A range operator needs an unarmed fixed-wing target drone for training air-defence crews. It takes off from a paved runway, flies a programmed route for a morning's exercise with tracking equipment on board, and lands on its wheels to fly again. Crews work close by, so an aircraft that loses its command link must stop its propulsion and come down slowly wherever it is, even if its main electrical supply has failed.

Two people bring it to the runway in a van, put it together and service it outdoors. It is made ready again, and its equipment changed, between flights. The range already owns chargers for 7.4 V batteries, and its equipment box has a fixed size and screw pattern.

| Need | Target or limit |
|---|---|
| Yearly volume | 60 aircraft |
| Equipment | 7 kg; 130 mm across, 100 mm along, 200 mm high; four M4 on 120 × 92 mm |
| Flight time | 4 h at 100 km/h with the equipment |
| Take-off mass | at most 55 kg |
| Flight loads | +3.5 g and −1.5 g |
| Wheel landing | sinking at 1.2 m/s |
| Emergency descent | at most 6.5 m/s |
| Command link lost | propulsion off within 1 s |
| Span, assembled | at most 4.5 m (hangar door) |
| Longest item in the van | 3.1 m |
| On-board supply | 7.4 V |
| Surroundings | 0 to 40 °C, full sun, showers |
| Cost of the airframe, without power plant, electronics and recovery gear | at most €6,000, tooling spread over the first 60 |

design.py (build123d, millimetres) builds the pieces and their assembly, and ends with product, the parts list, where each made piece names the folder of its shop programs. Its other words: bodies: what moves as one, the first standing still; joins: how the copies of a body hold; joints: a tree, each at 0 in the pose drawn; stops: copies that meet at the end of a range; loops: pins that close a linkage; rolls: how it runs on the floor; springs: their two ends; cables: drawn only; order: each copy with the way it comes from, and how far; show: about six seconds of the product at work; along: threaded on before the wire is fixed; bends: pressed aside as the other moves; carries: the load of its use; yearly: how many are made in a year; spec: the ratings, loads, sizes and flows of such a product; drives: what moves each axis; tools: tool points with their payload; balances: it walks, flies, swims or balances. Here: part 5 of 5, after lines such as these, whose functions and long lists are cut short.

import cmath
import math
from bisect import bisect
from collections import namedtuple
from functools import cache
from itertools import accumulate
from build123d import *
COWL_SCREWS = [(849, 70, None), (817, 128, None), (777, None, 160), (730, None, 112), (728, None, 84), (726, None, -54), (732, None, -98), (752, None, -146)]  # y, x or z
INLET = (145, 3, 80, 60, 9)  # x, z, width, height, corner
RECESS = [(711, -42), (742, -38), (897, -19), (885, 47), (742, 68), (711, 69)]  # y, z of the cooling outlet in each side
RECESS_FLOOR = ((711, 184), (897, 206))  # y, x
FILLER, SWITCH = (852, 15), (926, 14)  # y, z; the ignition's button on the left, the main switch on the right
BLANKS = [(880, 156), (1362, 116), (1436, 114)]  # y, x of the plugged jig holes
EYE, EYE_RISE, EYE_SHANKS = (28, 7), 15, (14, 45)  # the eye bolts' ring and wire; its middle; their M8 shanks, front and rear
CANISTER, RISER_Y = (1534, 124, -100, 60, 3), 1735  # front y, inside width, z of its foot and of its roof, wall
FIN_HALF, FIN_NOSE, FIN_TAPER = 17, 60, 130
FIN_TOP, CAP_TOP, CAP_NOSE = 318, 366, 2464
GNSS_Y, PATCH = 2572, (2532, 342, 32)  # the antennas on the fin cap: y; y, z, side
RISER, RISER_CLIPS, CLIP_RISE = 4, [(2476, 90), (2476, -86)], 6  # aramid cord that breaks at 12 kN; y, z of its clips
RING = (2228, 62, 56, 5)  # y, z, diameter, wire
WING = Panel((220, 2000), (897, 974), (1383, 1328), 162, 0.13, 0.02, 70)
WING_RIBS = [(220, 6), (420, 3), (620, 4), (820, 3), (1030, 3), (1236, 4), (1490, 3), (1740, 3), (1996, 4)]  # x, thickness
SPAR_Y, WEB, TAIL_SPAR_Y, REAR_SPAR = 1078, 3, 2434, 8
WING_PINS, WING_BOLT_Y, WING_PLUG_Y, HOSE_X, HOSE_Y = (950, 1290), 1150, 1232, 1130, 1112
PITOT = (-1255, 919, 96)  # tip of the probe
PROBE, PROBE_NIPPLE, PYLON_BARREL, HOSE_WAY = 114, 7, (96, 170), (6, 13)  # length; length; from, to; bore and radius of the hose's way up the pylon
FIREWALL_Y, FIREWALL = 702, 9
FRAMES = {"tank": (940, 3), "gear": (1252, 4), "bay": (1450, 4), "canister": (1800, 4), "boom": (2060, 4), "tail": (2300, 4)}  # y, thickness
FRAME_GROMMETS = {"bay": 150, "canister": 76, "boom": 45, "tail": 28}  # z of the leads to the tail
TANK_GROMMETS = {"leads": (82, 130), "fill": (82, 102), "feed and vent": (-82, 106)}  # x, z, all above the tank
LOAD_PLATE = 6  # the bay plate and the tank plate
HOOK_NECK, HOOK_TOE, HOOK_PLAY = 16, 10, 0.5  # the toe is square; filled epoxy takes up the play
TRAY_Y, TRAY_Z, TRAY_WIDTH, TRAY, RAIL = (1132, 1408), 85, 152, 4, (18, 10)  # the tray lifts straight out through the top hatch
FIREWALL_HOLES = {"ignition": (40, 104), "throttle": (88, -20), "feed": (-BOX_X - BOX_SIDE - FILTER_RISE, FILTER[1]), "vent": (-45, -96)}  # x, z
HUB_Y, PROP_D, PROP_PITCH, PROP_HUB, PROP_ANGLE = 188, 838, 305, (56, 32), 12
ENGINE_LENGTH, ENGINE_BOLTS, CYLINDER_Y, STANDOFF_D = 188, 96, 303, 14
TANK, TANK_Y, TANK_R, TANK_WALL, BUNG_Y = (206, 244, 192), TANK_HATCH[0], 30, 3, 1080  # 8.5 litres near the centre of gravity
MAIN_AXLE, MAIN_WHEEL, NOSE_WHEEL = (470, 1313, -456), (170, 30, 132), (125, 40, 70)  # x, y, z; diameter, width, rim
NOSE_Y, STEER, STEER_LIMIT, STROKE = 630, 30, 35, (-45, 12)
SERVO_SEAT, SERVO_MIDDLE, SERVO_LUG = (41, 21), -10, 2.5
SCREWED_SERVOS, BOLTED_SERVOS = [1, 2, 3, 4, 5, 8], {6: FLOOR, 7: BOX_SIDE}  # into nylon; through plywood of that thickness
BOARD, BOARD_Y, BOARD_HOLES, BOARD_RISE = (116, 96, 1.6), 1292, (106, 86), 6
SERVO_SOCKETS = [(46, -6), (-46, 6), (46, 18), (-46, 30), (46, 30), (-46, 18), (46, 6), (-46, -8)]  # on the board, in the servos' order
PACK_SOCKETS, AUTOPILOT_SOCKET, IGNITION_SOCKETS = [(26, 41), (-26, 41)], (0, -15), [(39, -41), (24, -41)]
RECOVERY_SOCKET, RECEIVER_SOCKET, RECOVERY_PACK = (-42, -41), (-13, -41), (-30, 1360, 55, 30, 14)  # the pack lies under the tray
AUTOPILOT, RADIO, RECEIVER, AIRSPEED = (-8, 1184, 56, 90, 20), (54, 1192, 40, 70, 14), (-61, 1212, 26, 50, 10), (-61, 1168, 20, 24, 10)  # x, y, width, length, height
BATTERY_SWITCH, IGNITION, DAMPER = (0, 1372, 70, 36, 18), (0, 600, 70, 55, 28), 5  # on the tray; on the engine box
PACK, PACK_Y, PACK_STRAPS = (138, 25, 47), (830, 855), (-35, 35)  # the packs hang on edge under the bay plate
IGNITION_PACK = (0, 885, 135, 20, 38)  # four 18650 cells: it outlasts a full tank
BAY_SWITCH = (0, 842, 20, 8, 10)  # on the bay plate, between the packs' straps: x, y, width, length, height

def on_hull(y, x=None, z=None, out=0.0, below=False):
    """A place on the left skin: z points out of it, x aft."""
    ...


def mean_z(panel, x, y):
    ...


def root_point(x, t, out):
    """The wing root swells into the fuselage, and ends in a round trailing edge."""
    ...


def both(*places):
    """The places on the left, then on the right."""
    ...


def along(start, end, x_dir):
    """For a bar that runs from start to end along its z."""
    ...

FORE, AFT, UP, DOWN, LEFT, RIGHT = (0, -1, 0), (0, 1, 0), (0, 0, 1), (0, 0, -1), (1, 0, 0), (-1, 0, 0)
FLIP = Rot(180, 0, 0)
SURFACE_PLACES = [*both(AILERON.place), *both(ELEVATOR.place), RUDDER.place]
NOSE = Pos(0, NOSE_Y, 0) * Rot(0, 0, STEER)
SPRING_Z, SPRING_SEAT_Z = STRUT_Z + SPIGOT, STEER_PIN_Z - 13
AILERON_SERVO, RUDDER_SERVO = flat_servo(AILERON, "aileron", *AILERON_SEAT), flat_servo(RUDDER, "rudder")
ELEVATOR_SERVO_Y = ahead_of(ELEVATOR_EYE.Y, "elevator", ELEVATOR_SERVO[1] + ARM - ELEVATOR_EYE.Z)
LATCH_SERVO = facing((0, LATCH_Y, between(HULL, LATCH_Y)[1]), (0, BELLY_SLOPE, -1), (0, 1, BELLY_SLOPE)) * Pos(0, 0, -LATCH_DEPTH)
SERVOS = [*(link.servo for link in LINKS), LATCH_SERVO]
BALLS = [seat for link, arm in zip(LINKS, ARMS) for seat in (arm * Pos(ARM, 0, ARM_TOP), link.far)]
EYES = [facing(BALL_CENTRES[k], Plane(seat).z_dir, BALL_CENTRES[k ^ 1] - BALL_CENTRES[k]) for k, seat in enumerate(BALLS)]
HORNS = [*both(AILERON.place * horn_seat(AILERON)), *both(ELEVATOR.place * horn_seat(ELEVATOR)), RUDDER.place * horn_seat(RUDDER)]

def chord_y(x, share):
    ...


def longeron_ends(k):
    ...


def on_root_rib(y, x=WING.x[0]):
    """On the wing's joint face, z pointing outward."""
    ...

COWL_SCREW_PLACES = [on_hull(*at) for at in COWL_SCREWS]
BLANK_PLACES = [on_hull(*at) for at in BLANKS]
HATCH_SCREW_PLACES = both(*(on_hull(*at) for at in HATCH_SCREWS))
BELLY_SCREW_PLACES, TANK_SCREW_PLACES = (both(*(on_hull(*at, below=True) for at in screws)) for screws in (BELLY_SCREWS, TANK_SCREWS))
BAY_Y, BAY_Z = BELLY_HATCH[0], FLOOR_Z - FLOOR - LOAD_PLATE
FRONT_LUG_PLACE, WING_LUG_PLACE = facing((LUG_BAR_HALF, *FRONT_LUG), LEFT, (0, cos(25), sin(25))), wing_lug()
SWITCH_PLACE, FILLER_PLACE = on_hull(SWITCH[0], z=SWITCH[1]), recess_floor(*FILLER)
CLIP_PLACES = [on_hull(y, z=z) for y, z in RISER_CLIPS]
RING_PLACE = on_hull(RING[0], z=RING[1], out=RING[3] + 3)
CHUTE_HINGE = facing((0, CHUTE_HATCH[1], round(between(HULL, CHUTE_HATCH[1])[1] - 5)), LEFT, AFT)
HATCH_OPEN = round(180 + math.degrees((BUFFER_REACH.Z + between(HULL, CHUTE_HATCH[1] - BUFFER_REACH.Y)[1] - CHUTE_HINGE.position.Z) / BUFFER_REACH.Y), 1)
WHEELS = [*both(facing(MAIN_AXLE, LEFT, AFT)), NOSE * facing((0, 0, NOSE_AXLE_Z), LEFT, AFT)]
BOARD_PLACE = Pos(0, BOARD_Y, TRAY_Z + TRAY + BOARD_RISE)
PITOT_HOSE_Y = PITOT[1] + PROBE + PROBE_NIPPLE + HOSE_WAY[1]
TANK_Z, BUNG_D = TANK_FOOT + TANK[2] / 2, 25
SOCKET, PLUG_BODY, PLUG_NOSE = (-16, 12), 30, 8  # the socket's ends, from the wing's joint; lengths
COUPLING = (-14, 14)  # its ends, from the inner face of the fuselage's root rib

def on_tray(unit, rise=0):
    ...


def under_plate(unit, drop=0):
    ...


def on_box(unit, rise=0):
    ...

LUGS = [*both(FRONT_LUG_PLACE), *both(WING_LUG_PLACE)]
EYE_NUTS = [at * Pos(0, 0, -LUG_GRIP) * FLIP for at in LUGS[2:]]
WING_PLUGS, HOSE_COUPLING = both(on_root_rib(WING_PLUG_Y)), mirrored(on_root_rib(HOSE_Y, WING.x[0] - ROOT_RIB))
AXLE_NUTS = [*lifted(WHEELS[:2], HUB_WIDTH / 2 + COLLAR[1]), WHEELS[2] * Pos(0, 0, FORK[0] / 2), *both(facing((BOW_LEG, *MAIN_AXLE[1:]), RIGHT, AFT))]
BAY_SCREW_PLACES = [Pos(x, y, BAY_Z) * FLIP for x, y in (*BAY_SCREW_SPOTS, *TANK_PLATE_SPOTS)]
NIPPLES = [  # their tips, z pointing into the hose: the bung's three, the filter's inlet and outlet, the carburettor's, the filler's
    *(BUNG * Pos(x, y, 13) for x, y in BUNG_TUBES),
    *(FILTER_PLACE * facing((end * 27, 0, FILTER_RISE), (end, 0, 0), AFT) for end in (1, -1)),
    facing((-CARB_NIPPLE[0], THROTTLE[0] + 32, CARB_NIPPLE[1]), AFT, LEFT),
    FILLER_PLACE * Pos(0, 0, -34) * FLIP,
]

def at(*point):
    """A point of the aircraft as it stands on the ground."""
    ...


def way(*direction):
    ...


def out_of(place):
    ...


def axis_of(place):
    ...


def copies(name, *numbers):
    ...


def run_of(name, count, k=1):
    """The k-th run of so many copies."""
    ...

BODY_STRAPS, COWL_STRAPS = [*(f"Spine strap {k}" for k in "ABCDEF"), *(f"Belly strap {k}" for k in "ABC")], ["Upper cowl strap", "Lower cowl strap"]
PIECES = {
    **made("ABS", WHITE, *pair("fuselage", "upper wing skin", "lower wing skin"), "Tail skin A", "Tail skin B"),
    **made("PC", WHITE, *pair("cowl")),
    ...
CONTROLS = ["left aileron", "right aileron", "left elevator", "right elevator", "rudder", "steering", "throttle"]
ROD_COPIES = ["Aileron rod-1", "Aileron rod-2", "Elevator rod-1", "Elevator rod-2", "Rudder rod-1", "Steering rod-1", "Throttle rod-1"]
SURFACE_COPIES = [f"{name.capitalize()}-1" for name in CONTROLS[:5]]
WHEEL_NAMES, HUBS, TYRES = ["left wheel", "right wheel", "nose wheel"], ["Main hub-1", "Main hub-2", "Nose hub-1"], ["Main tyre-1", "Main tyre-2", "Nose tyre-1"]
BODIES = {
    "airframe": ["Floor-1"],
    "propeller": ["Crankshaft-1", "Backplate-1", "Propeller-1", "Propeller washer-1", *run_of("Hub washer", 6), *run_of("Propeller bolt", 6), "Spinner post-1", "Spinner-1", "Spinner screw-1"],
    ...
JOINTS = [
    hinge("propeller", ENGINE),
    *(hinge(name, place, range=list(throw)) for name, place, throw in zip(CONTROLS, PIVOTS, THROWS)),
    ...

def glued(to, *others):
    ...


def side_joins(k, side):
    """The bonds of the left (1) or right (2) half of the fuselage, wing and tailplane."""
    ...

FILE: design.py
JOINS = [
    *side_joins(1, "Left"),
    *side_joins(2, "Right"),
    *glued("Left fuselage-1", "Right fuselage-1", "Hatch buffer-1"),
    ["Left cowl-1", "Right cowl-1", "glue"],
    *glued("Floor-1", "Firewall-1", "Tank frame-1", *run_of("Floor nut", len(BAY_SCREW_PLACES))),
    *glued("Gear plate-1", "Gear frame-1", "Bay frame-1", *run_of("Gear nut", 4)),
    *glued("Hatch sill-1", "Bay frame-1", "Canister frame-1"),
    *glued("Left fuselage-1", "Rudder frame-1", "Fin clip-1", "Stern clip-1"),
    *glued("Fin post-1", *run_of("Hinge fork", 3, 5)),
    *(join for k, surface in enumerate(SURFACE_COPIES, 1) for join in glued(surface, *run_of("Hinge tongue", 3, k))),
    *glued("Fin cap-1", "Satellite antenna-1", "Command antenna-1"),
    *glued("Pitot pylon-1", "Right lower wing skin-1", "Pitot probe-1"),
    *glued("Pitot backing-1", "Right lower wing skin-1", "Wing rib E-2"),
    *glued("Fuselage root rib-2", "Hose coupling-1"),
    *glued("Bay plate-1", "Bay switch-1"),
    # The units on the tray hold by self-adhesive hook-and-loop pads, and pull off
    *glued("Equipment tray-1", "Autopilot damper-1", "Command radio-1", "Backup receiver-1", "Airspeed sensor-1", "Battery switch-1", "Recovery battery-1"),
    *glued("Autopilot damper-1", "Autopilot-1"),
    *glued("Box top-1", "Ignition damper-1", "Firewall-1"),
    *glued("Hatch sill-1", "Hatch pin-1"),
    *([insert, "Hatch frame-1", "press"] for insert in run_of("Hatch insert", 6)),  # all inserts are knurled and set hot
    *([insert, "Belly frame-1", "press"] for insert in copies("Hatch insert", 7, 8, 9, 10)),
    *([insert, "Tank ledge-1", "press"] for insert in copies("Hatch insert", *range(11, 17))),
    *([grommet, "Firewall-1", "snap"] for grommet in run_of("Firewall grommet", 4)),
    *([f"Frame grommet-{k}", f"{name.capitalize()} frame-1", "snap"] for k, name in enumerate(FRAME_GROMMETS, 1)),
    *([grommet, "Tank frame-1", "snap"] for grommet in run_of("Tank grommet", 3)),
    *([f"Hose clip-{k}", f"{fitting}-1", "clamp"] for k, fitting in enumerate(["Tank bung"] * 3 + ["Fuel filter"] * 2 + ["Engine", "Fuel filler"], 1)),
    *([ring, hub, "press"] for k, hub in enumerate(HUBS, 1) for ring in run_of("Bearing outer ring", 2, k)),
    ["Tank bung-1", "Fuel tank-1", "press"],  # its own screw spreads it
    ["Foot pin-1", "Strut foot-1", "press"],
    ["Tow pin-1", "Tow eye-1", "press"],
    *(["Steering pin-1", hub, "press"] for hub in ("Steering arm-1", "Spring seat-1")),
    # Every strap is drawn tight round its load, through two slots, and shut by hook and loop
    *(["Ignition strap-1", other, "tie"] for other in ("Ignition battery-1", "Bay plate-1")),
    *(["Unit strap-1", other, "tie"] for other in ("Ignition unit-1", "Box top-1")),
]


def put(what, direction=None, travel=0, *further):
    """One step; further moves are given from the piece's place outward."""
    step = {"put": [what] if isinstance(what, str) else what}
    if further:
        return {**step, "path": [[round(v * length, 2) for v in way(towards)] for towards, length in zip((direction, *further[::2]), (travel, *further[1::2]))]}
    return {**step, "from": way(direction), "travel": travel} if direction else step


def each(names, places, travel, *further):
    """Each along the z of its place."""
    return [put(name, out_of(place), travel, *further) for name, place in zip(names, places)]


def group(name, steps, *how):
    return [{"group": name, "steps": steps}, put(f"@{name}", *how)]


def wound(*names):
    return {"put": list(names), "in_place": "wound"}


def arm_steps(k):
    return [put(f"{name}-{k}", out_of(SERVOS[k - 1]), 30) for name in ("Servo arm", "Arm screw")]


def servo_steps(k, *how):
    axis = out_of(SERVOS[k - 1])
    servo = put([f"Servo-{k}", f"Servo output-{k}"], *(how or (axis, 50)))
    if k in SCREWED_SERVOS:
        return [servo, put(run_of("Servo screw", 4, SCREWED_SERVOS.index(k) + 1), axis, 30)]
    n = list(BOLTED_SERVOS).index(k) + 1
    return [servo, put(run_of("Servo bolt", 4, n), axis, 30), put(run_of("Servo nut", 4, n), -axis, 30)]


def rod_steps(k, *how):
    ends = [put(what, -Plane(EYES[n - 1]).x_dir, 14) for n in (2 * k - 1, 2 * k) for what in (f"Rod nut-{n}", [f"Link eye-{n}", f"Link ball-{n}"])]
    return group(f"rod {k}", [put(ROD_COPIES[k - 1]), *ends], *how)


def link_screw(n, *further):
    return put(f"Link screw-{n}", out_of(BALLS[n - 1]), 14, *further)


def hinge_steps(k):
    fore = -Plane(SURFACE_PLACES[k - 1]).x_dir
    return [put(SURFACE_COPIES[k - 1]), *(put([f"Hinge fork-{n}", f"Hinge tongue-{n}"], fore, 24) for n in range(3 * k - 2, 3 * k + 1))]


def surface_steps(k):
    return group(CONTROLS[k - 1], hinge_steps(k), Plane(SURFACE_PLACES[k - 1]).x_dir, 30)


def horn_steps(k):
    return [put(name, out_of(HORNS[k - 1]), 30) for name in (f"Horn-{k}", run_of("Horn screw", 2, k))]


def tray_steps(k, tray, n, outward):
    """A servo on its cover, the n-th of these. It gets its arm on the bench."""
    servo, screws = servo_steps(k)
    steps = [put(tray), *group(f"servo {k}", [servo, *arm_steps(k)], -outward, 50), screws]
    return [*group(f"tray {k}", steps, outward, 60), put(run_of("Servo tray screw", 4, n), outward, 60)]

def clip_steps(*numbers):
    return [put(f"Hose clip-{n}", out_of(NIPPLES[n - 1]), 10) for n in numbers]


def wheel_steps(k, *how):
    axis, rings = out_of(WHEELS[k - 1]), lambda n: [f"Bearing inner ring-{n}", f"Bearing outer ring-{n}"]
    collars = [put(f"Wheel collar-{k}", axis, 20), *([put("Wheel collar-4", -axis, 20)] if k == 3 else [])]
    return group(WHEEL_NAMES[k - 1], [put([HUBS[k - 1], TYRES[k - 1]]), put(rings(2 * k - 1), -axis, 20), put(f"Bearing spacer-{k}", axis, 35), put(rings(2 * k), axis, 20), *collars], *how)


def nut_steps(k):
    return [put(f"Axle {name}-{k}", out_of(AXLE_NUTS[k - 1]), 20) for name in ("washer", "nut")]


def wing_steps(k, side, outward):
    root = [put(f"Wing root rib-{k}"), put(f"Tee nut-{k}", outward, 25), put(run_of("Incidence pin", 2, k), -outward, 20)]
    lower = [put(f"{side} lower wing skin-1"), put(f"{side} aileron frame-1", UP, 40)]
    backing, pitot = ([put("Pitot backing-1", outward, 20)], [put("Pitot pylon-1", DOWN, 40), put("Pitot probe-1", FORE, 40)]) if side == "Right" else ([], [])
    steps = [
        put(f"Wing web-{k}"), put([f"Wing rib {letter}-{k}" for letter in "BCDEFG"], UP, 70), put(f"Wing rib A-{k}", AFT, 20), put(f"Spar cap-{2 * k}", DOWN, 30),
        *(put(f"{name}-{k}", FORE, 170) for name in ("Wing sleeve", "Box web", "Nose rib")), put(f"Spar cap-{2 * k - 1}", UP, 30),
        *group(f"root rib {k}", root, -outward, 40), put(f"Wing tip rib-{k}", outward, 20),
        put(run_of("Upper stringer", 3, k), UP, 30), put(run_of("Lower stringer", 2, k), DOWN, 30), put(f"Nose strip-{k}", FORE, 20),
        put(f"Wing rear spar-{k}", AFT, 30), put(run_of("Trailing rib", 2, k), AFT, 20), *backing, *group(f"lower skin {k}", lower, DOWN, 80), put(f"{side} upper wing skin-1", UP, 80),
        *surface_steps(k), *horn_steps(k), *tray_steps(k, f"{side} aileron tray-1", k, Plane(SERVOS[k - 1]).y_dir * (2 * k - 3)), *rod_steps(k, DOWN, 40), link_screw(2 * k - 1), link_screw(2 * k), *pitot]
    bolt = group(f"wing bolt {k}", [put(f"Wing bolt-{k}"), put(f"Tommy bar-{k}", AFT, 30)], -outward, 152, UP, 100)
    return [put(f"Wing plug-{k}", outward, 30), *group(f"{side} wing", steps, outward, 420), *bolt]


def tail_steps(k, side, outward):
    upper, lower = [f"Tail skin A-{k}", f"Tail skin B-{k}"][::3 - 2 * k]
    steps = [put(f"Tail web-{k}"), put([f"Tail rib A-{k}", f"Tail rib B-{k}"], UP, 40), put(f"Tail root rib-{k}", -outward, 20), put(f"Tail tip rib-{k}", outward, 20),
             put(f"Tail rear spar-{k}", AFT, 30), put(lower, DOWN, 40), put(upper, UP, 40), *surface_steps(k + 2), *horn_steps(k + 2), *rod_steps(k + 2, DOWN, 40), link_screw(2 * k + 4)]
    return [put(f"{side} tail fairing-1", outward, 620), *servo_steps(k + 2), *arm_steps(k + 2), *group(f"{side} tailplane", steps, outward, 570), put(f"Tail screw-{k}", outward, 20), link_screw(2 * k + 3, DOWN, 200)]


def shell_steps(k, side, outward, *more):
    """A half of the fuselage gets its fittings before it closes round the frames."""
    lug = [put(f"Wing eye bolt-{k}", out_of(LUGS[k + 1]), 50), *(put(f"Eye {name}-{k}", out_of(EYE_NUTS[k - 1]), 28, -outward, 250) for name in ("washer", "nut"))]
    switch = both(SWITCH_PLACE)[k - 1]
    plates, plugs = (both(*places)[len(places) * (k - 1):] for places in (COWL_SCREW_PLACES, BLANK_PLACES))
    steps = [put(f"{side} fuselage-1"), *each(run_of("Nut plate", len(COWL_SCREWS), k), [at * FLIP for at in plates], 20, -outward, 250), *each(run_of("Blanking plug", len(BLANKS), k), plugs, 20),
             *(put(f"{side} {name}-1", -outward, 250) for name in ("outlet duct", "front lug block", "wing lug block")), *lug,
             put(["Ignition switch-1", "Main switch-1"][k - 1], out_of(switch), 30), put(f"Switch nut-{k}", -out_of(switch), 230), *more]
    inside = [f"Socket nut-{k}", f"Wing washer-{k}", *(["Hose coupling-1"] if side == "Right" else [])]
    rib = [put(f"Fuselage root rib-{k}"), put(f"Wing socket-{k}", outward, 25), put(inside, -outward, 25)]
    return [*group(f"{side} shell", steps, outward, 500), *group(f"{side} root rib", rib, outward, 30), put(f"Front eye bolt-{k}", outward, 30)]


SIDES = [(1, "Left", Vector(LEFT)), (2, "Right", Vector(RIGHT))]
STEERED_FORE = -Plane(NOSE).y_dir
LONGERON_WAYS = [out_of(place) for k in (0, 1) for place in both(along(*longeron_ends(k), LEFT))]

NOSE_LEG = [
    put("Strut foot-1"), put("Tow eye-1", STEERED_FORE, 20), put("Tow pin-1", out_of(WHEELS[2]), 40), *group("damper", [put(["Damper body-1", "Damper rod-1"]), put("Strut buffer-1", DOWN, 35)], UP, 20),
    put("Strut spring-1", UP, 210), put("Spring seat-1", UP, 20), put("Nose strut-1", UP, 245), put("Foot pin-1", STEERED_FORE, 30), put("Steering tube-1", UP, 160),
    put("Nose fork-1", DOWN, 20), put(run_of("Fork screw", 2), DOWN, 110), *wheel_steps(3, DOWN, 90), put("Nose axle-1", -out_of(WHEELS[2]), 85), *nut_steps(3)]
STRUT_FRAME = [
    put("Strut brace-1"),
    *(step for k, end in ((1, DOWN), (2, UP)) for step in (*group(f"strut block {k}", [put(f"Strut block-{k}"), put(f"Steering bush-{k}", DOWN, 25)], end, 20), put(run_of("Brace screw", 2, k), end, 40)))]
FIREWALL_STEPS = [
    put("Firewall-1"), *group("strut frame", STRUT_FRAME, FORE, 20), put(run_of("Mount washer", 4), AFT, 10), put(run_of("Mount bolt", 4), AFT, 30), put(run_of("Firewall grommet", 4), FORE, 20),
    put("Steering arm-1", FORE, 60), *group("nose leg", NOSE_LEG, DOWN, 220), put("Steering pin-1", STEERED_FORE, 50)]
BOW_STEPS = [
    put("Main bow-1"),
    *(step for k, _, outward in SIDES for step in (put(f"Main axle-{k}", outward, 30), *nut_steps(k + 3), *wheel_steps(k, outward, 60), *nut_steps(k)))]
TRAY_STEPS = [
    put("Equipment tray-1"), put(run_of("Board spacer", 6), UP, 10), put("Power board-1", UP, 10), put(run_of("Board screw", 6), UP, 20), put(run_of("Board nut", 6), DOWN, 10),
    put(["Autopilot damper-1", "Command radio-1", "Backup receiver-1", "Airspeed sensor-1", "Battery switch-1"], UP, 30), put("Autopilot-1", UP, 30), put("Recovery battery-1", DOWN, 30)]
TANK_STEPS = [put("Tank plate-1"), put("Fuel tank-1", UP, 20), put("Tank bung-1", UP, 25), *clip_steps(1, 2, 3), wound(*run_of("Tank strap", 2))]
BULKHEAD_STEPS = [
    put("Engine bulkhead-1"), put(run_of("Isolator", 4), FORE, 20), put(run_of("Isolator", 4, 2), AFT, 20), put(run_of("Engine standoff", 4), FORE, 20), put(run_of("Isolator bolt", 4), AFT, 50)]
BAY_STEPS = [
    put("Bay plate-1"), put("Bay switch-1", UP, 20), put(run_of("Equipment post", 4), UP, 20), put(run_of("Post screw", 4), DOWN, 20),
    put("Flight battery-1", DOWN, 60), put(["Flight battery-2", "Ignition battery-1"], DOWN, 60), wound(*run_of("Battery strap", 2), "Ignition strap-1")]
ENGINE_STEPS = [
    put(["Engine-1", "Crankshaft-1", "Throttle lever-1"]),
    put(run_of("Exhaust gasket", 2), UP, 20), put(run_of("Muffler", 2), UP, 20), put(run_of("Muffler washer", 4), UP, 90), put(run_of("Muffler screw", 4), UP, 90),
    *clip_steps(6), put(run_of("Baffle", 2), DOWN, 80), put(run_of("Baffle screw", 4), DOWN, 20)]
LEFT_FITTINGS = [
    put("Fuel filler-1", out_of(FILLER_PLACE), 40), put("Filler nut-1", -out_of(FILLER_PLACE), 230), put("Hose clip-7", -out_of(FILLER_PLACE), 230),
    *(put(name, RIGHT, 80) for name in ("Rudder frame-1", "Elevator servo mount-1", "Stern cap-1", "Fin cap-1")), *group("fin post", [put("Fin post-1"), *surface_steps(5)], RIGHT, 80),
    *group("hatch frame", [put("Hatch frame-1"), *each(run_of("Hatch insert", 6), HATCH_SCREW_PLACES, 20)], RIGHT, 130),
    *group("belly frame", [put("Belly frame-1"), *each(copies("Hatch insert", 7, 8, 9, 10), BELLY_SCREW_PLACES, 20)], RIGHT, 130),
    *group("tank ledge", [put("Tank ledge-1"), *each(copies("Hatch insert", *range(11, 17)), TANK_SCREW_PLACES, 20)], RIGHT, 170), put([f"{name}-1" for name in BODY_STRAPS], RIGHT, 30)]
COWL_STEPS = [
    put("Left cowl-1"), put("Left heat shield-1", RIGHT, 230), put([f"{name}-1" for name in COWL_STRAPS], RIGHT, 30),
    *group("right cowl", [put("Right cowl-1"), put("Right heat shield-1", LEFT, 230)], RIGHT, 30)]

ORDER = [
    put("Floor-1"), put(run_of("Keel", 2), FORE, HOOK_TOE, UP, 20), put([*run_of("Tray rail", 2), *run_of("Tank stop", 3)], LEFT, 240),
    *group("tank frame", [put("Tank frame-1"), put(run_of("Tank grommet", 3), FORE, 15)], FORE, 270), put(run_of("Floor nut", len(BAY_SCREW_PLACES)), UP, 330), put("Lug bar-1", LEFT, 330),
    *servo_steps(6), *arm_steps(6), *group("firewall", FIREWALL_STEPS, FORE, 30),
    *rod_steps(6, AFT, 165, UP, 330), link_screw(11, UP, 100, AFT, 40, UP, 200), link_screw(12, LEFT, 200),
    *group("gear plate", [put("Gear plate-1"), put(run_of("Gear nut", 4), UP, 20)], DOWN, 100), put("Gear frame-1", DOWN, 320), put("Bay frame-1", AFT, 20), put("Centre sleeve-1", LEFT, 450),
    put("Upper longeron-1", LONGERON_WAYS[0], 20), *(put(f"{name} frame-1", LONGERON_WAYS[0], travel) for name, travel in (("Canister", 530), ("Boom", 270), ("Tail", 30))),
    *(put(name, direction, 880) for name, direction in zip(("Upper longeron-2", "Lower longeron-1", "Lower longeron-2"), LONGERON_WAYS[1:])), *(put(name, FORE, 15, UP, 250) for name in run_of("Frame grommet", 4)),
    *group("canister", [put("Hatch sill-1"), put(run_of("Canister end", 2), UP, 20), *(put(f"Canister side-{k}", outward, 20) for k, _, outward in SIDES), put("Canister roof-1", UP, 20)], DOWN, 260),
    put(run_of("Box side", 2), FORE, 20), *group("bulkhead", BULKHEAD_STEPS, FORE, 40),
    *group("filter", [put("Fuel filter-1"), *clip_steps(4, 5)], RIGHT, 160), put(run_of("Filter screw", 2), RIGHT, 160),
    *group("engine", ENGINE_STEPS, FORE, 20), put(run_of("Engine screw", 4), FORE, 220),
    *servo_steps(7, RIGHT, 32, UP, 260), *arm_steps(7), *rod_steps(7, DOWN, 100), link_screw(13, DOWN, 200), link_screw(14, FORE, 30, DOWN, 200),
    *group("ignition", [put("Box top-1"), put("Ignition damper-1", UP, 30), put("Ignition unit-1", UP, 30), wound("Unit strap-1")], FORE, 20, UP, 140),
    *shell_steps(*SIDES[0], *LEFT_FITTINGS), *shell_steps(*SIDES[1]),
    # the shell is shut; gear, avionics, tank, packs and latch go in, and come out, through its openings
    put(run_of("Bow saddle", 2), DOWN, 100), put(run_of("Bow pad", 2), DOWN, 100), *group("main gear", BOW_STEPS, DOWN, 100), put(run_of("Clamp bar", 2), DOWN, 80), put(run_of("Gear bolt", 4), DOWN, 80),
    *group("avionics", TRAY_STEPS, UP, 160), put(run_of("Tray screw", 4), UP, 160), *servo_steps(8),
    *group("bay plate", BAY_STEPS, DOWN, 110), put(run_of("Bay washer", 4), DOWN, 100), put(run_of("Bay screw", 4), DOWN, 100),
    *group("tank", TANK_STEPS, DOWN, 310), *(put(copies(name, *range(5, 11)), DOWN, 100) for name in ("Bay washer", "Bay screw")),
    put("Tank hatch-1", DOWN, 60), *each(copies("Hatch screw", *range(11, 17)), TANK_SCREW_PLACES, 20),
    put("Belly hatch-1", DOWN, 40), *each(copies("Hatch screw", 7, 8, 9, 10), BELLY_SCREW_PLACES, 20),
    *horn_steps(5), *tray_steps(5, "Rudder tray-1", 3, Vector(LEFT)), *rod_steps(5, RIGHT, 40), link_screw(9), link_screw(10), put("Satellite antenna-1", UP, 20), put("Command antenna-1", LEFT, 20),
    put("Tail joiner-1", LEFT, 320), put("Tie tube-1", LEFT, 660), *(step for side in SIDES for step in tail_steps(*side)),
    put("Wing joiner-1", LEFT, 860), *(step for side in SIDES for step in wing_steps(*side)),
    put("Top hatch-1", UP, 40), *each(run_of("Hatch screw", 6), HATCH_SCREW_PLACES, 20), put("Gear cover-1", DOWN, 100), put(run_of("Cover screw", 2), DOWN, 100),
    *group("cowl", COWL_STEPS, FORE, 750), *each(run_of("Cowl screw", 2 * len(COWL_SCREWS)), both(*COWL_SCREW_PLACES), 20),
    *(step for k in (1, 2) for step in group(f"stub {k}", [put(f"Stub flange-{k}"), put(f"Exhaust stub-{k}", UP, 20)], UP, 100)), put(run_of("Muffler washer", 4, 2), UP, 90), put(run_of("Stub screw", 4), UP, 100),
    *(put(name, FORE, 50) for name in ("Backplate-1", "Propeller-1", "Propeller washer-1", run_of("Hub washer", 6))), put(run_of("Propeller bolt", 6), FORE, 70), put("Spinner post-1", FORE, 20), put("Spinner-1", FORE, 200), put("Spinner screw-1", FORE, 30),
    put("Hatch buffer-1", DOWN, 20), put("Parachute-1", DOWN, 240), {**put("Parachute hatch-1", (0, -1, -1), 60), "turn": {**axis_of(CHUTE_HINGE), "angle": 45}},
    put("Hatch pin-1", LEFT, 120), *arm_steps(8), *each(["Fin clip-1", "Stern clip-1"], CLIP_PLACES, 20), put("Bridle ring-1", out_of(RING_PLACE), 30),
]


def cable(d, finish, *points):
    """Through points of the airframe; at each it runs along the mean of its two stretches."""
    points = [Vector(point) for point in points]
    runs = [(b - a).normalized() for a, b in zip(points, points[1:])]
    return {"d": d, "finish": finish, "through": [["airframe", at(point), way(a + b)] for point, a, b in zip(points, [runs[0], *runs], [*runs, runs[-1]])]}


def spot(place, x=0, y=0, z=0):
    return (place * Pos(x, y, z)).position


def to_side(side, *points):
    return [Vector(side * p.X, p.Y, p.Z) for p in map(Vector, points)]


def from_board(socket, rise=34):
    return [spot(BOARD_PLACE, *socket, BOARD[2] + height) for height in (0, rise)]


def face_of(unit, x, y, rise=0, height=0.5, place=on_tray):
    """In the socket on a unit's side, and a point clear of it; x and y count in half sizes."""
    foot, outward = spot(place(unit, rise), x * unit[2] / 2, y * unit[3] / 2, height * unit[4]), Vector(x * (abs(x) == 1), y * (abs(y) == 1))
    return [foot - outward, foot + outward * 10]


def top_of(unit, x, y, rise=0, clear=12):
    """The same on its top."""
    return [spot(on_tray(unit, rise), x * unit[2] / 2, y * unit[3] / 2, unit[4] + height) for height in (-1, clear)]


def arched(start, end):
    """From one upright socket to another."""
    return [*start, (start[1] + end[1]) / 2 + Vector(0, 0, 9), *end[::-1]]


def over_skin(y, x=None, z=None, below=False):
    return on_hull(y, x, z, 4.5, below).position


def in_wing(x, y):
    return Vector(x, y, WING.z + mean_z(WING, x, y))


def to_tail(x, z):
    """Over the battery switch and through the frames' grommets, so far off their middles."""
    return [(6 * x, 1360, 150 + z), (2 * x, 1410, 150 + z), *((x, FRAMES[name][0] + y, at + z) for name, at in FRAME_GROMMETS.items() for y in (-8, 12))]


def side_bay(z):
    """Outside the left keel from the tank frame aft, then in through its last window and up beside the tray."""
    return [(149, sum(FRAMES["tank"]), z), (147, sum(FRAMES["gear"]), z), (132, 1335 - z / 2, z / 2 + 10), (108, 1360 - z / 2, 22), (90, 1366 - z / 2, 60), (82, 1368 - z / 2, 90)]


LEAD, COAX, HOSE, CORD = "black rubber", "grey plastic", "yellow plastic", "grey fabric"
PLUG = on_root_rib(WING_PLUG_Y)
IGNITION_HOLE, THROTTLE_HOLE, FEED_HOLE, VENT_HOLE = FIREWALL_HOLES.values()
SWITCH_BACK = spot(SWITCH_PLACE, z=-21)
FEED, FILL, VENT, FILTER_IN, FILTER_OUT, CARBURETTOR, FILLER_BACK = ([spot(nipple, z=z) for z in (0, 9)] for nipple in NIPPLES)
LEAD_HOLE, FILL_HOLE, FUEL_HOLE = TANK_GROMMETS.values()
KNOT = over_skin(1650, x=34) + Vector(0, 0, 2)
BIGHT = [(1674, 58, None), (1700, 78, None), (1735, None, 85), (1768, None, 46)]  # y, x or z of the rear legs' slack, which hangs down the left side
BIGHT_ENDS = (13, 29)  # z of its lowest point in the left and the right leg
TO_RING = [(1800, 26, None), (1900, 24, None), (1980, 26, None), (2050, 36, None), (2130, None, 66)]


def through_firewall(hole):
    return [(hole[0], y, hole[1]) for y in (FIREWALL_Y + FIREWALL + 10, FIREWALL_Y - 6)]


def through_tank_frame(hole, x=0, z=0):
    return [(hole[0] + x, FRAMES["tank"][0] + y, hole[1] + z) for y in (12, -8)]


def through_ribs(share, ribs):
    return [in_wing(x, chord_y(x, share)) for x, _ in ribs]


def to_ring(strand):
    """The four legs lie two by two, the rear pair on top of the front pair."""
    return [*(spot(on_hull(*place, out=4.5), 0, 4 * (strand % 2) - 2, 4 * (strand // 2)) for place in TO_RING), spot(RING_PLACE, (RING[3] - RING[2]) / 2)]


def bridle(k, side):
    """Aramid cord. Each leg is spliced to its own eye and to the ring, and is only taped to the skin. Drawn out, they meet over the centre of gravity, and the aircraft hangs level."""
    front_eye, wing_eye = (spot(place, (EYE[0] - EYE[1]) / 2, 0, EYE_RISE) for place in (FRONT_LUG_PLACE, WING_LUG_PLACE))
    over_root = [root_point(x, t, 3.5) for x, t in ((216, 0.02), (216, 0.13), (214, 0.25), (202, 0.45), (182, 0.62), (168, 0.78), (152, 0.83))]
    front = to_side(side, front_eye, over_skin(830, z=108), over_skin(872, z=132), *over_root, over_skin(1290, x=90), over_skin(1400, x=6), over_skin(1520, x=4))
    rear = to_side(side, wing_eye, wing_eye + Vector(-4, 26, -4), over_skin(1300, x=122), over_skin(1400, x=100), over_skin(1500, x=60 + 12 * side))
    slack = [*(over_skin(y - 10 - 4 * k, x, z) for y, x, z in BIGHT), over_skin(BIGHT[-1][0] + 4, z=BIGHT_ENDS[k - 1]), *(over_skin(y + 4 * k, x, z) for y, x, z in BIGHT[::-1])]
    return [cable(4, CORD, *front, over_skin(1560, x=6 + 3 * side), over_skin(1605, x=18), KNOT, *to_ring(k - 1)),
            cable(4, CORD, *rear, over_skin(1590, x=30 + 22 * side) + Vector(0, 0, 4), KNOT - Vector(0, 14, 0), *slack, over_skin(1684, x=38), *to_ring(k + 1))]


def side_cables(k, side):
    plug_end = SOCKET[1] + PLUG_BODY
    slack = [spot(PLUG, z=plug_end), spot(PLUG, z=plug_end + 20), in_wing(315, 1185), in_wing(345, 1125), in_wing(385, 1170)]
    return [
        cable(4, LEAD, *from_board(SERVO_SOCKETS[k - 1]), *to_side(side, (70, 1252, 160), (120, WING_PLUG_Y + 2, 168), spot(PLUG, z=-40), spot(PLUG, z=SOCKET[0]))),
        cable(4, LEAD, *to_side(side, *slack, *through_ribs(0.58, WING_RIBS[1:7]), spot(AILERON_SERVO, SERVO_MIDDLE, 4, -70), spot(AILERON_SERVO, SERVO_MIDDLE, 4, -27))),
        cable(4, LEAD, *from_board(SERVO_SOCKETS[k + 1]), *to_side(side, *to_tail(3.6, -2.2), (5, 2330, 2), (6, 2332, -34), (7, ELEVATOR_SERVO_Y - 24, -52), (7, ELEVATOR_SERVO_Y - 10, -52))),
        cable(6, "red rubber", *to_side(side, *face_of((0, PACK_Y[k - 1], *PACK), 1, 0, place=under_plate), (110, 860, -142), (142, 895, -100), *side_bay(-20), *face_of(BATTERY_SWITCH, 1, 0.4)[::-1])),
        cable(6, "red rubber", *arched(top_of(BATTERY_SWITCH, 0.5 * side, -0.5, clear=18), from_board(PACK_SOCKETS[k - 1], 28))),
        cable(6, "black rubber", *to_side(side, *face_of(IGNITION, 0.6, -1, DAMPER, place=on_box), (40, 490, 96), (68, 466, 86), (100, 445, 58), (160, 395, 16), (165, 345, 0), (165, CYLINDER_Y - 6 * side + 12, 0))),
        *bridle(k, side),
    ]


# Supply and signals
# 7.4 V control rail, 29 A with every servo stalled: two 5 Ah packs feed the battery switch, which the main switch turns on and whose ideal diodes let either pack
#   carry it alone, by 4 mm2 leads, XT60 plugs and a 40 A fuse each. Seven servos (4 A at stall, on 10 A plugs and one three-core lead each; the ailerons' through
#   the wing plugs) have a 5 A fuse each, and the autopilot one of 2 A; its 12-core lead brings back their pulses, a release pulse and a heartbeat.
# 5 V, 1.5 A, from the autopilot: command radio, airspeed sensor and the active satellite antenna.
# 7.4 V recovery rail, 4 A: its own 0.8 Ah pack, plugged in before flight, feeds the latch servo through a 5 A fuse.
# 3.3 V, 0.1 A, from the recovery rail or the control rail through a diode each: the backup receiver and the board's supervisor. On the word of the autopilot or of
#   that receiver, or when the heartbeat stops for half a second, the supervisor cuts the ignition and then opens the latch.
# 7.4 V ignition rail: its own 7 Ah pack, 1 A, through the outside stop button, an XT30 plug, a 3 A fuse and the board's optically isolated switch, and by an XH plug
#   to the ignition unit, which reads the Hall sensor and fires both plugs. The button, the supervisor or the loss of its 3.3 V each stop the engine.
# The autopilot gives its word after half a second without the command link. It refuses take-off while the bay switch is open: with no load, or with its lead off.
# Every lead has a plug at its unit, and is laced to the frames that it passes; plugs and lacing are not drawn
CABLES = [
    *side_cables(1, 1),
    *side_cables(2, -1),
    cable(4, LEAD, *from_board(SERVO_SOCKETS[4]), *to_tail(0, 4.2), (-2, 2345, 60), spot(RUDDER_SERVO, -60, 2, -19), spot(RUDDER_SERVO, -30, 2, -19)),
    cable(4, LEAD, *from_board(SERVO_SOCKETS[5]), (-24, 1262, 152), (36, 1130, 138), (72, 1030, 127), *through_tank_frame(LEAD_HOLE, -2.8, -1.8), (86, 890, 96), (90, 830, -20), (70, 786, -90), spot(SERVOS[5], -26, 30, 7), spot(SERVOS[5], -26, 10, 7)),
    cable(4, LEAD, *from_board(SERVO_SOCKETS[6]), (62, 1240, 142), (84, 1130, 128), *through_tank_frame(LEAD_HOLE, 2.8, -1.8), (96, 880, 104), (94, 770, -6), *through_firewall(THROTTLE_HOLE), (84, 600, -38), spot(SERVOS[6], -30, 0, -18)),
    cable(4, LEAD, *from_board(SERVO_SOCKETS[7]), (-58, 1312, 144), (-54, 1360, 138), (-34, 1415, 124), (-26, 1456, 100), (-10, 1490, 30), spot(LATCH_SERVO, SERVO_MIDDLE, 0, -60), spot(LATCH_SERVO, SERVO_MIDDLE, 0, -27)),
    cable(6, LEAD, *arched(from_board(AUTOPILOT_SOCKET, 28), top_of(AUTOPILOT, 0.3, 0.7, DAMPER))),
    cable(4, LEAD, *arched(top_of(AUTOPILOT, 0.7, 0, DAMPER, 6), top_of(RADIO, -0.5, -0.2, clear=17))),
    cable(4, LEAD, *arched(from_board(RECEIVER_SOCKET, 26), top_of(RECEIVER, 0, 0.4, clear=21))),
    cable(4, "red rubber", *to_side(-1, *((x, RECOVERY_PACK[1], TRAY_Z - 7) for x in (57, 68)), (84, 1340, 84), (84, 1296, 112), (66, 1262, 130)), *from_board(RECOVERY_SOCKET, 22)[::-1]),
    cable(4, LEAD, *arched(top_of(AUTOPILOT, -0.7, -0.2, DAMPER, 6), top_of(AIRSPEED, 0, 0.5, clear=21))),
    cable(3, COAX, *top_of(AUTOPILOT, -0.3, 0.8, DAMPER), (-16, 1250, 156), *to_tail(-3.9, 2), (-3, 2350, 90), (-3, 2440, 225), (-3, 2530, 300), (0, GNSS_Y - 6, 340), (0, GNSS_Y, CAP_TOP - 10), (0, GNSS_Y, CAP_TOP + 1)),
    cable(3, COAX, *top_of(RADIO, -0.5, 0.7), (30, 1260, 154), *to_tail(3.9, 2), (3, 2350, 90), (3, 2440, 225), (0, 2512, 290), (-3, 2526, 328), (6, *PATCH[:2]), (FIN_HALF + 1.5, *PATCH[:2])),
    cable(3, LEAD, *to_side(-1, SWITCH_BACK, SWITCH_BACK + Vector(-20, 0, 0), *side_bay(16), *face_of(BATTERY_SWITCH, 1, -0.5)[::-1])),
    # from the bay switch under the equipment, over the floor's edge and out through the right keel's window
    cable(3, LEAD, *to_side(-1, *((x, BAY_SWITCH[1], BAY_Z + LOAD_PLATE + 7) for x in (9, 20)), (68, 845, -112), (84, 850, -106), (98, 864, -80), (110, 878, -50), (126, 896, -5), (142, 922, 38),
                            (149, sum(FRAMES["tank"]), 56), (136, 1070, 124), (108, 1120, 157), (84, 1150, 146), (46, 1150, 144)), *top_of(AUTOPILOT, -0.3, -0.7, DAMPER)[::-1]),
    cable(4, LEAD, *face_of(IGNITION_PACK, 1, 0, place=under_plate), (108, 894, -144), (132, 908, -114), (150, 918, -50), SWITCH_BACK + Vector(-22, 0, -10), SWITCH_BACK + Vector(0, 0, -3)),
    cable(4, LEAD, SWITCH_BACK + Vector(0, 0, 3), SWITCH_BACK + Vector(-22, 0, 8), (149, sum(FRAMES["tank"]), 56), (136, 1070, 124), (108, 1120, 157), (84, 1150, 146), (52, 1215, 142), *from_board(IGNITION_SOCKETS[0], 30)[::-1]),
    cable(4, LEAD, *from_board(IGNITION_SOCKETS[1], 30), (30, 1222, 140), (52, 1126, 138), (78, 1030, 134), *through_tank_frame(LEAD_HOLE, 0, 3.2), (76, 790, 112), *through_firewall(IGNITION_HOLE), *face_of(IGNITION, 0.6, 1, DAMPER, 0.7, on_box)[::-1]),
    cable(3, LEAD, *face_of(IGNITION, 0, -1, DAMPER, place=on_box), (0, 455, 92), (0, 360, 58), (0, 245, 54), (0, HUB_Y + 27, 48), (0, HUB_Y + 27, 34)),
    # fuel, in unbroken lengths past the equipment: tank to filter to carburettor, filler to tank, vent. They come off the bung through the top hatch
    cable(6, HOSE, *FEED, (-22, 1050, 114), (-68, 995, 106), *through_tank_frame(FUEL_HOLE, 0, -3.2), (-90, 895, 66), (-94, 850, -20), (-92, 800, -64), (-84, 745, -86), *through_firewall(FEED_HOLE), FILTER_IN[0]),
    cable(6, HOSE, *FILTER_OUT, (-70, 500, -84), (-30, 420, -78), *CARBURETTOR[::-1]),
    cable(6, HOSE, *FILL, (26, 1056, 114), (72, 995, 104), *through_tank_frame(FILL_HOLE), (84, 898, 72), (96, 874, 28), (120, 863, 15), *FILLER_BACK[::-1]),
    cable(6, HOSE, *VENT, (-26, 1078, 122), (-72, 1020, 122), *through_tank_frame(FUEL_HOLE, 0, 3.2), (-90, 880, 104), (-94, 825, 66), (-86, 775, 0), (-52, 750, -80), *through_firewall(VENT_HOLE), (-45, 684, -97), (-45, 664, -118), (-45, 660, -160)),
    # the pitot hose parts at its coupling, like the aileron's lead; the sensor's static port is open to the cabin
    cable(4, "clear", *((PITOT[0], PITOT_HOSE_Y - y, PITOT[2] + z) for y, z in ((HOSE_WAY[1] + 2, 0), (HOSE_WAY[1], 0), (3.8, 3.8), (0, HOSE_WAY[1]), (0, 18), (0, 56))),
          *to_side(-1, in_wing(1238, 1040), in_wing(1175, 1040), in_wing(HOSE_X, SPAR_Y), in_wing(1085, 1112), *through_ribs(0.43, WING_RIBS[4:0:-1]), in_wing(380, 1125) + Vector(0, 0, 7),
                   in_wing(335, 1180) + Vector(0, 0, 7), in_wing(285, 1120)), *(spot(HOSE_COUPLING, z=COUPLING[1] + z) for z in (20, -2))),
    cable(4, "clear", *(spot(HOSE_COUPLING, z=COUPLING[0] + z) for z in (2, -20)), (-112, 1118, 170), (-74, 1130, 146), *top_of(AIRSPEED, 0, -0.5)[::-1]),
    # The ring hangs in its splices alone. From it the riser passes behind the tailplane, so that it peels off upward without fouling it, and forward to the canopy
    cable(RISER, CORD, spot(RING_PLACE, (RING[2] - RING[3]) / 2), over_skin(2350, z=78), *(spot(CLIP_PLACES[0], x, 0, CLIP_RISE) for x in (-14, -6, 6, 12)), (22, 2505, 62), (22, 2535, 34), (20, 2585, 20), (20, 2585, 10), (20, 2530, -55),
          *(spot(CLIP_PLACES[1], x, 0, CLIP_RISE) for x in (12, 6, -6, -14)), over_skin(2350, z=-94), over_skin(2230, z=-100), over_skin(2000, z=-100), over_skin(1800, z=-108), (65, RISER_Y + 12, -131), (61, RISER_Y + 5, -124)),
]


# Ram air passes the left cylinder and leaves by the outlet in that side. The carburettor's own pump draws the fuel, which wets only tank, bung, filter
# and hoses; skins and cowl are painted inside too, against splashes. The hoses count as cables, and their bores are not drawn
FLOWS = [
    {"of": "petrol", "bar": 0.3, "in": at(0, TANK_Y, TANK_Z), "out": at(CARBURETTOR[1]), "bore": 3},
    {"of": "air", "bar": 0.01, "in": at(INLET[0], CYLINDER_Y - 62, INLET[1]), "out": at(RECESS_FLOOR[0][1] + 14, RECESS[1][0], FILLER[1]), "bore": 10},
]


def taxied(distance):
    return {"roll": distance, "nose wheel": round(math.degrees(2 * distance / NOSE_WHEEL[0]))}


product = {
    "name": "Fixed-wing target drone",
    "yearly": 60,
    "pieces": PIECES,
    "bodies": BODIES,
    "joins": JOINS,
    "joints": JOINTS,
    "loops": [{"between": [f"{name} rod", name], **axis_of(eye)} for name, eye in zip(CONTROLS, EYES[1::2])],
    "stops": [*({"joint": "strut", "at": end, "between": ["Nose strut-1", "Steering pin-1"]} for end in STROKE),
              {"joint": "hatch", "at": HATCH_OPEN, "between": ["Parachute hatch-1", "Hatch buffer-1"]}],
    "springs": [{"copy": "Strut spring-1", "from": ["strut", at(0, NOSE_Y, SPRING_Z)], "to": ["steering", at(0, NOSE_Y, SPRING_SEAT_Z)]}],
    "bends": [["Strut buffer-1", "Damper body-1"]],
    "drives": [
        {"joint": "propeller", "by": ["Engine-1", "Crankshaft-1"], "rated": 14, "peak": 15, "speed": 39000},
        *({"joint": name, "by": [f"Servo-{k}", f"Servo output-{k}"], "rated": 2.5, "peak": 5.5, "speed": 400} for k, name in enumerate([*CONTROLS, "latch"], 1)),
    ],
    "tools": [{"on": "Bay plate-1", "at": at(0, BAY_Y, BAY_Z + LOAD_PLATE), "payload_kg": 7}],
    "balances": True,  # it flies
    "cables": CABLES,
    "order": ORDER,
    "rolls": {"along": [0, -1, 0], "wheels": [[name, tyre] for name, tyre in zip(WHEEL_NAMES[:2], TYRES)]},
    "carries": [{"on": ["Bay plate-1"], "newtons": 70}, {"on": ["Tank plate-1"], "newtons": 70}],  # equipment; fuel
    "show": [
        {"move": {"steering": -STEER, "propeller": 720, "throttle": -30}, "seconds": 0.8},
        {"move": {"left aileron": 20, "right aileron": 15, "left elevator": 30, "right elevator": -30, "rudder": 25, "propeller": 1800}, "seconds": 0.8, "steady": True},
        {"move": {"left aileron": -15, "right aileron": -20, "left elevator": -20, "right elevator": 20, "rudder": -25, "propeller": 2880}, "seconds": 0.8, "steady": True},
        {"move": {**dict.fromkeys(CONTROLS[:5], 0), "throttle": 35, "propeller": 4320, **taxied(200)}, "seconds": 0.8, "steady": True},
        {"move": {"propeller": 7200, **taxied(1200)}, "seconds": 1.4, "steady": True},
        {"move": {"throttle": -35, "propeller": 7560, "latch": 90, **taxied(1400)}, "seconds": 0.6},
        {"move": {"hatch": HATCH_OPEN}, "seconds": 0.8},
    ],
    "spec": {"size": [2 * WING.x[1], None, None], "volts": 7.4, "grams": 31000, "flows": FLOWS},
}
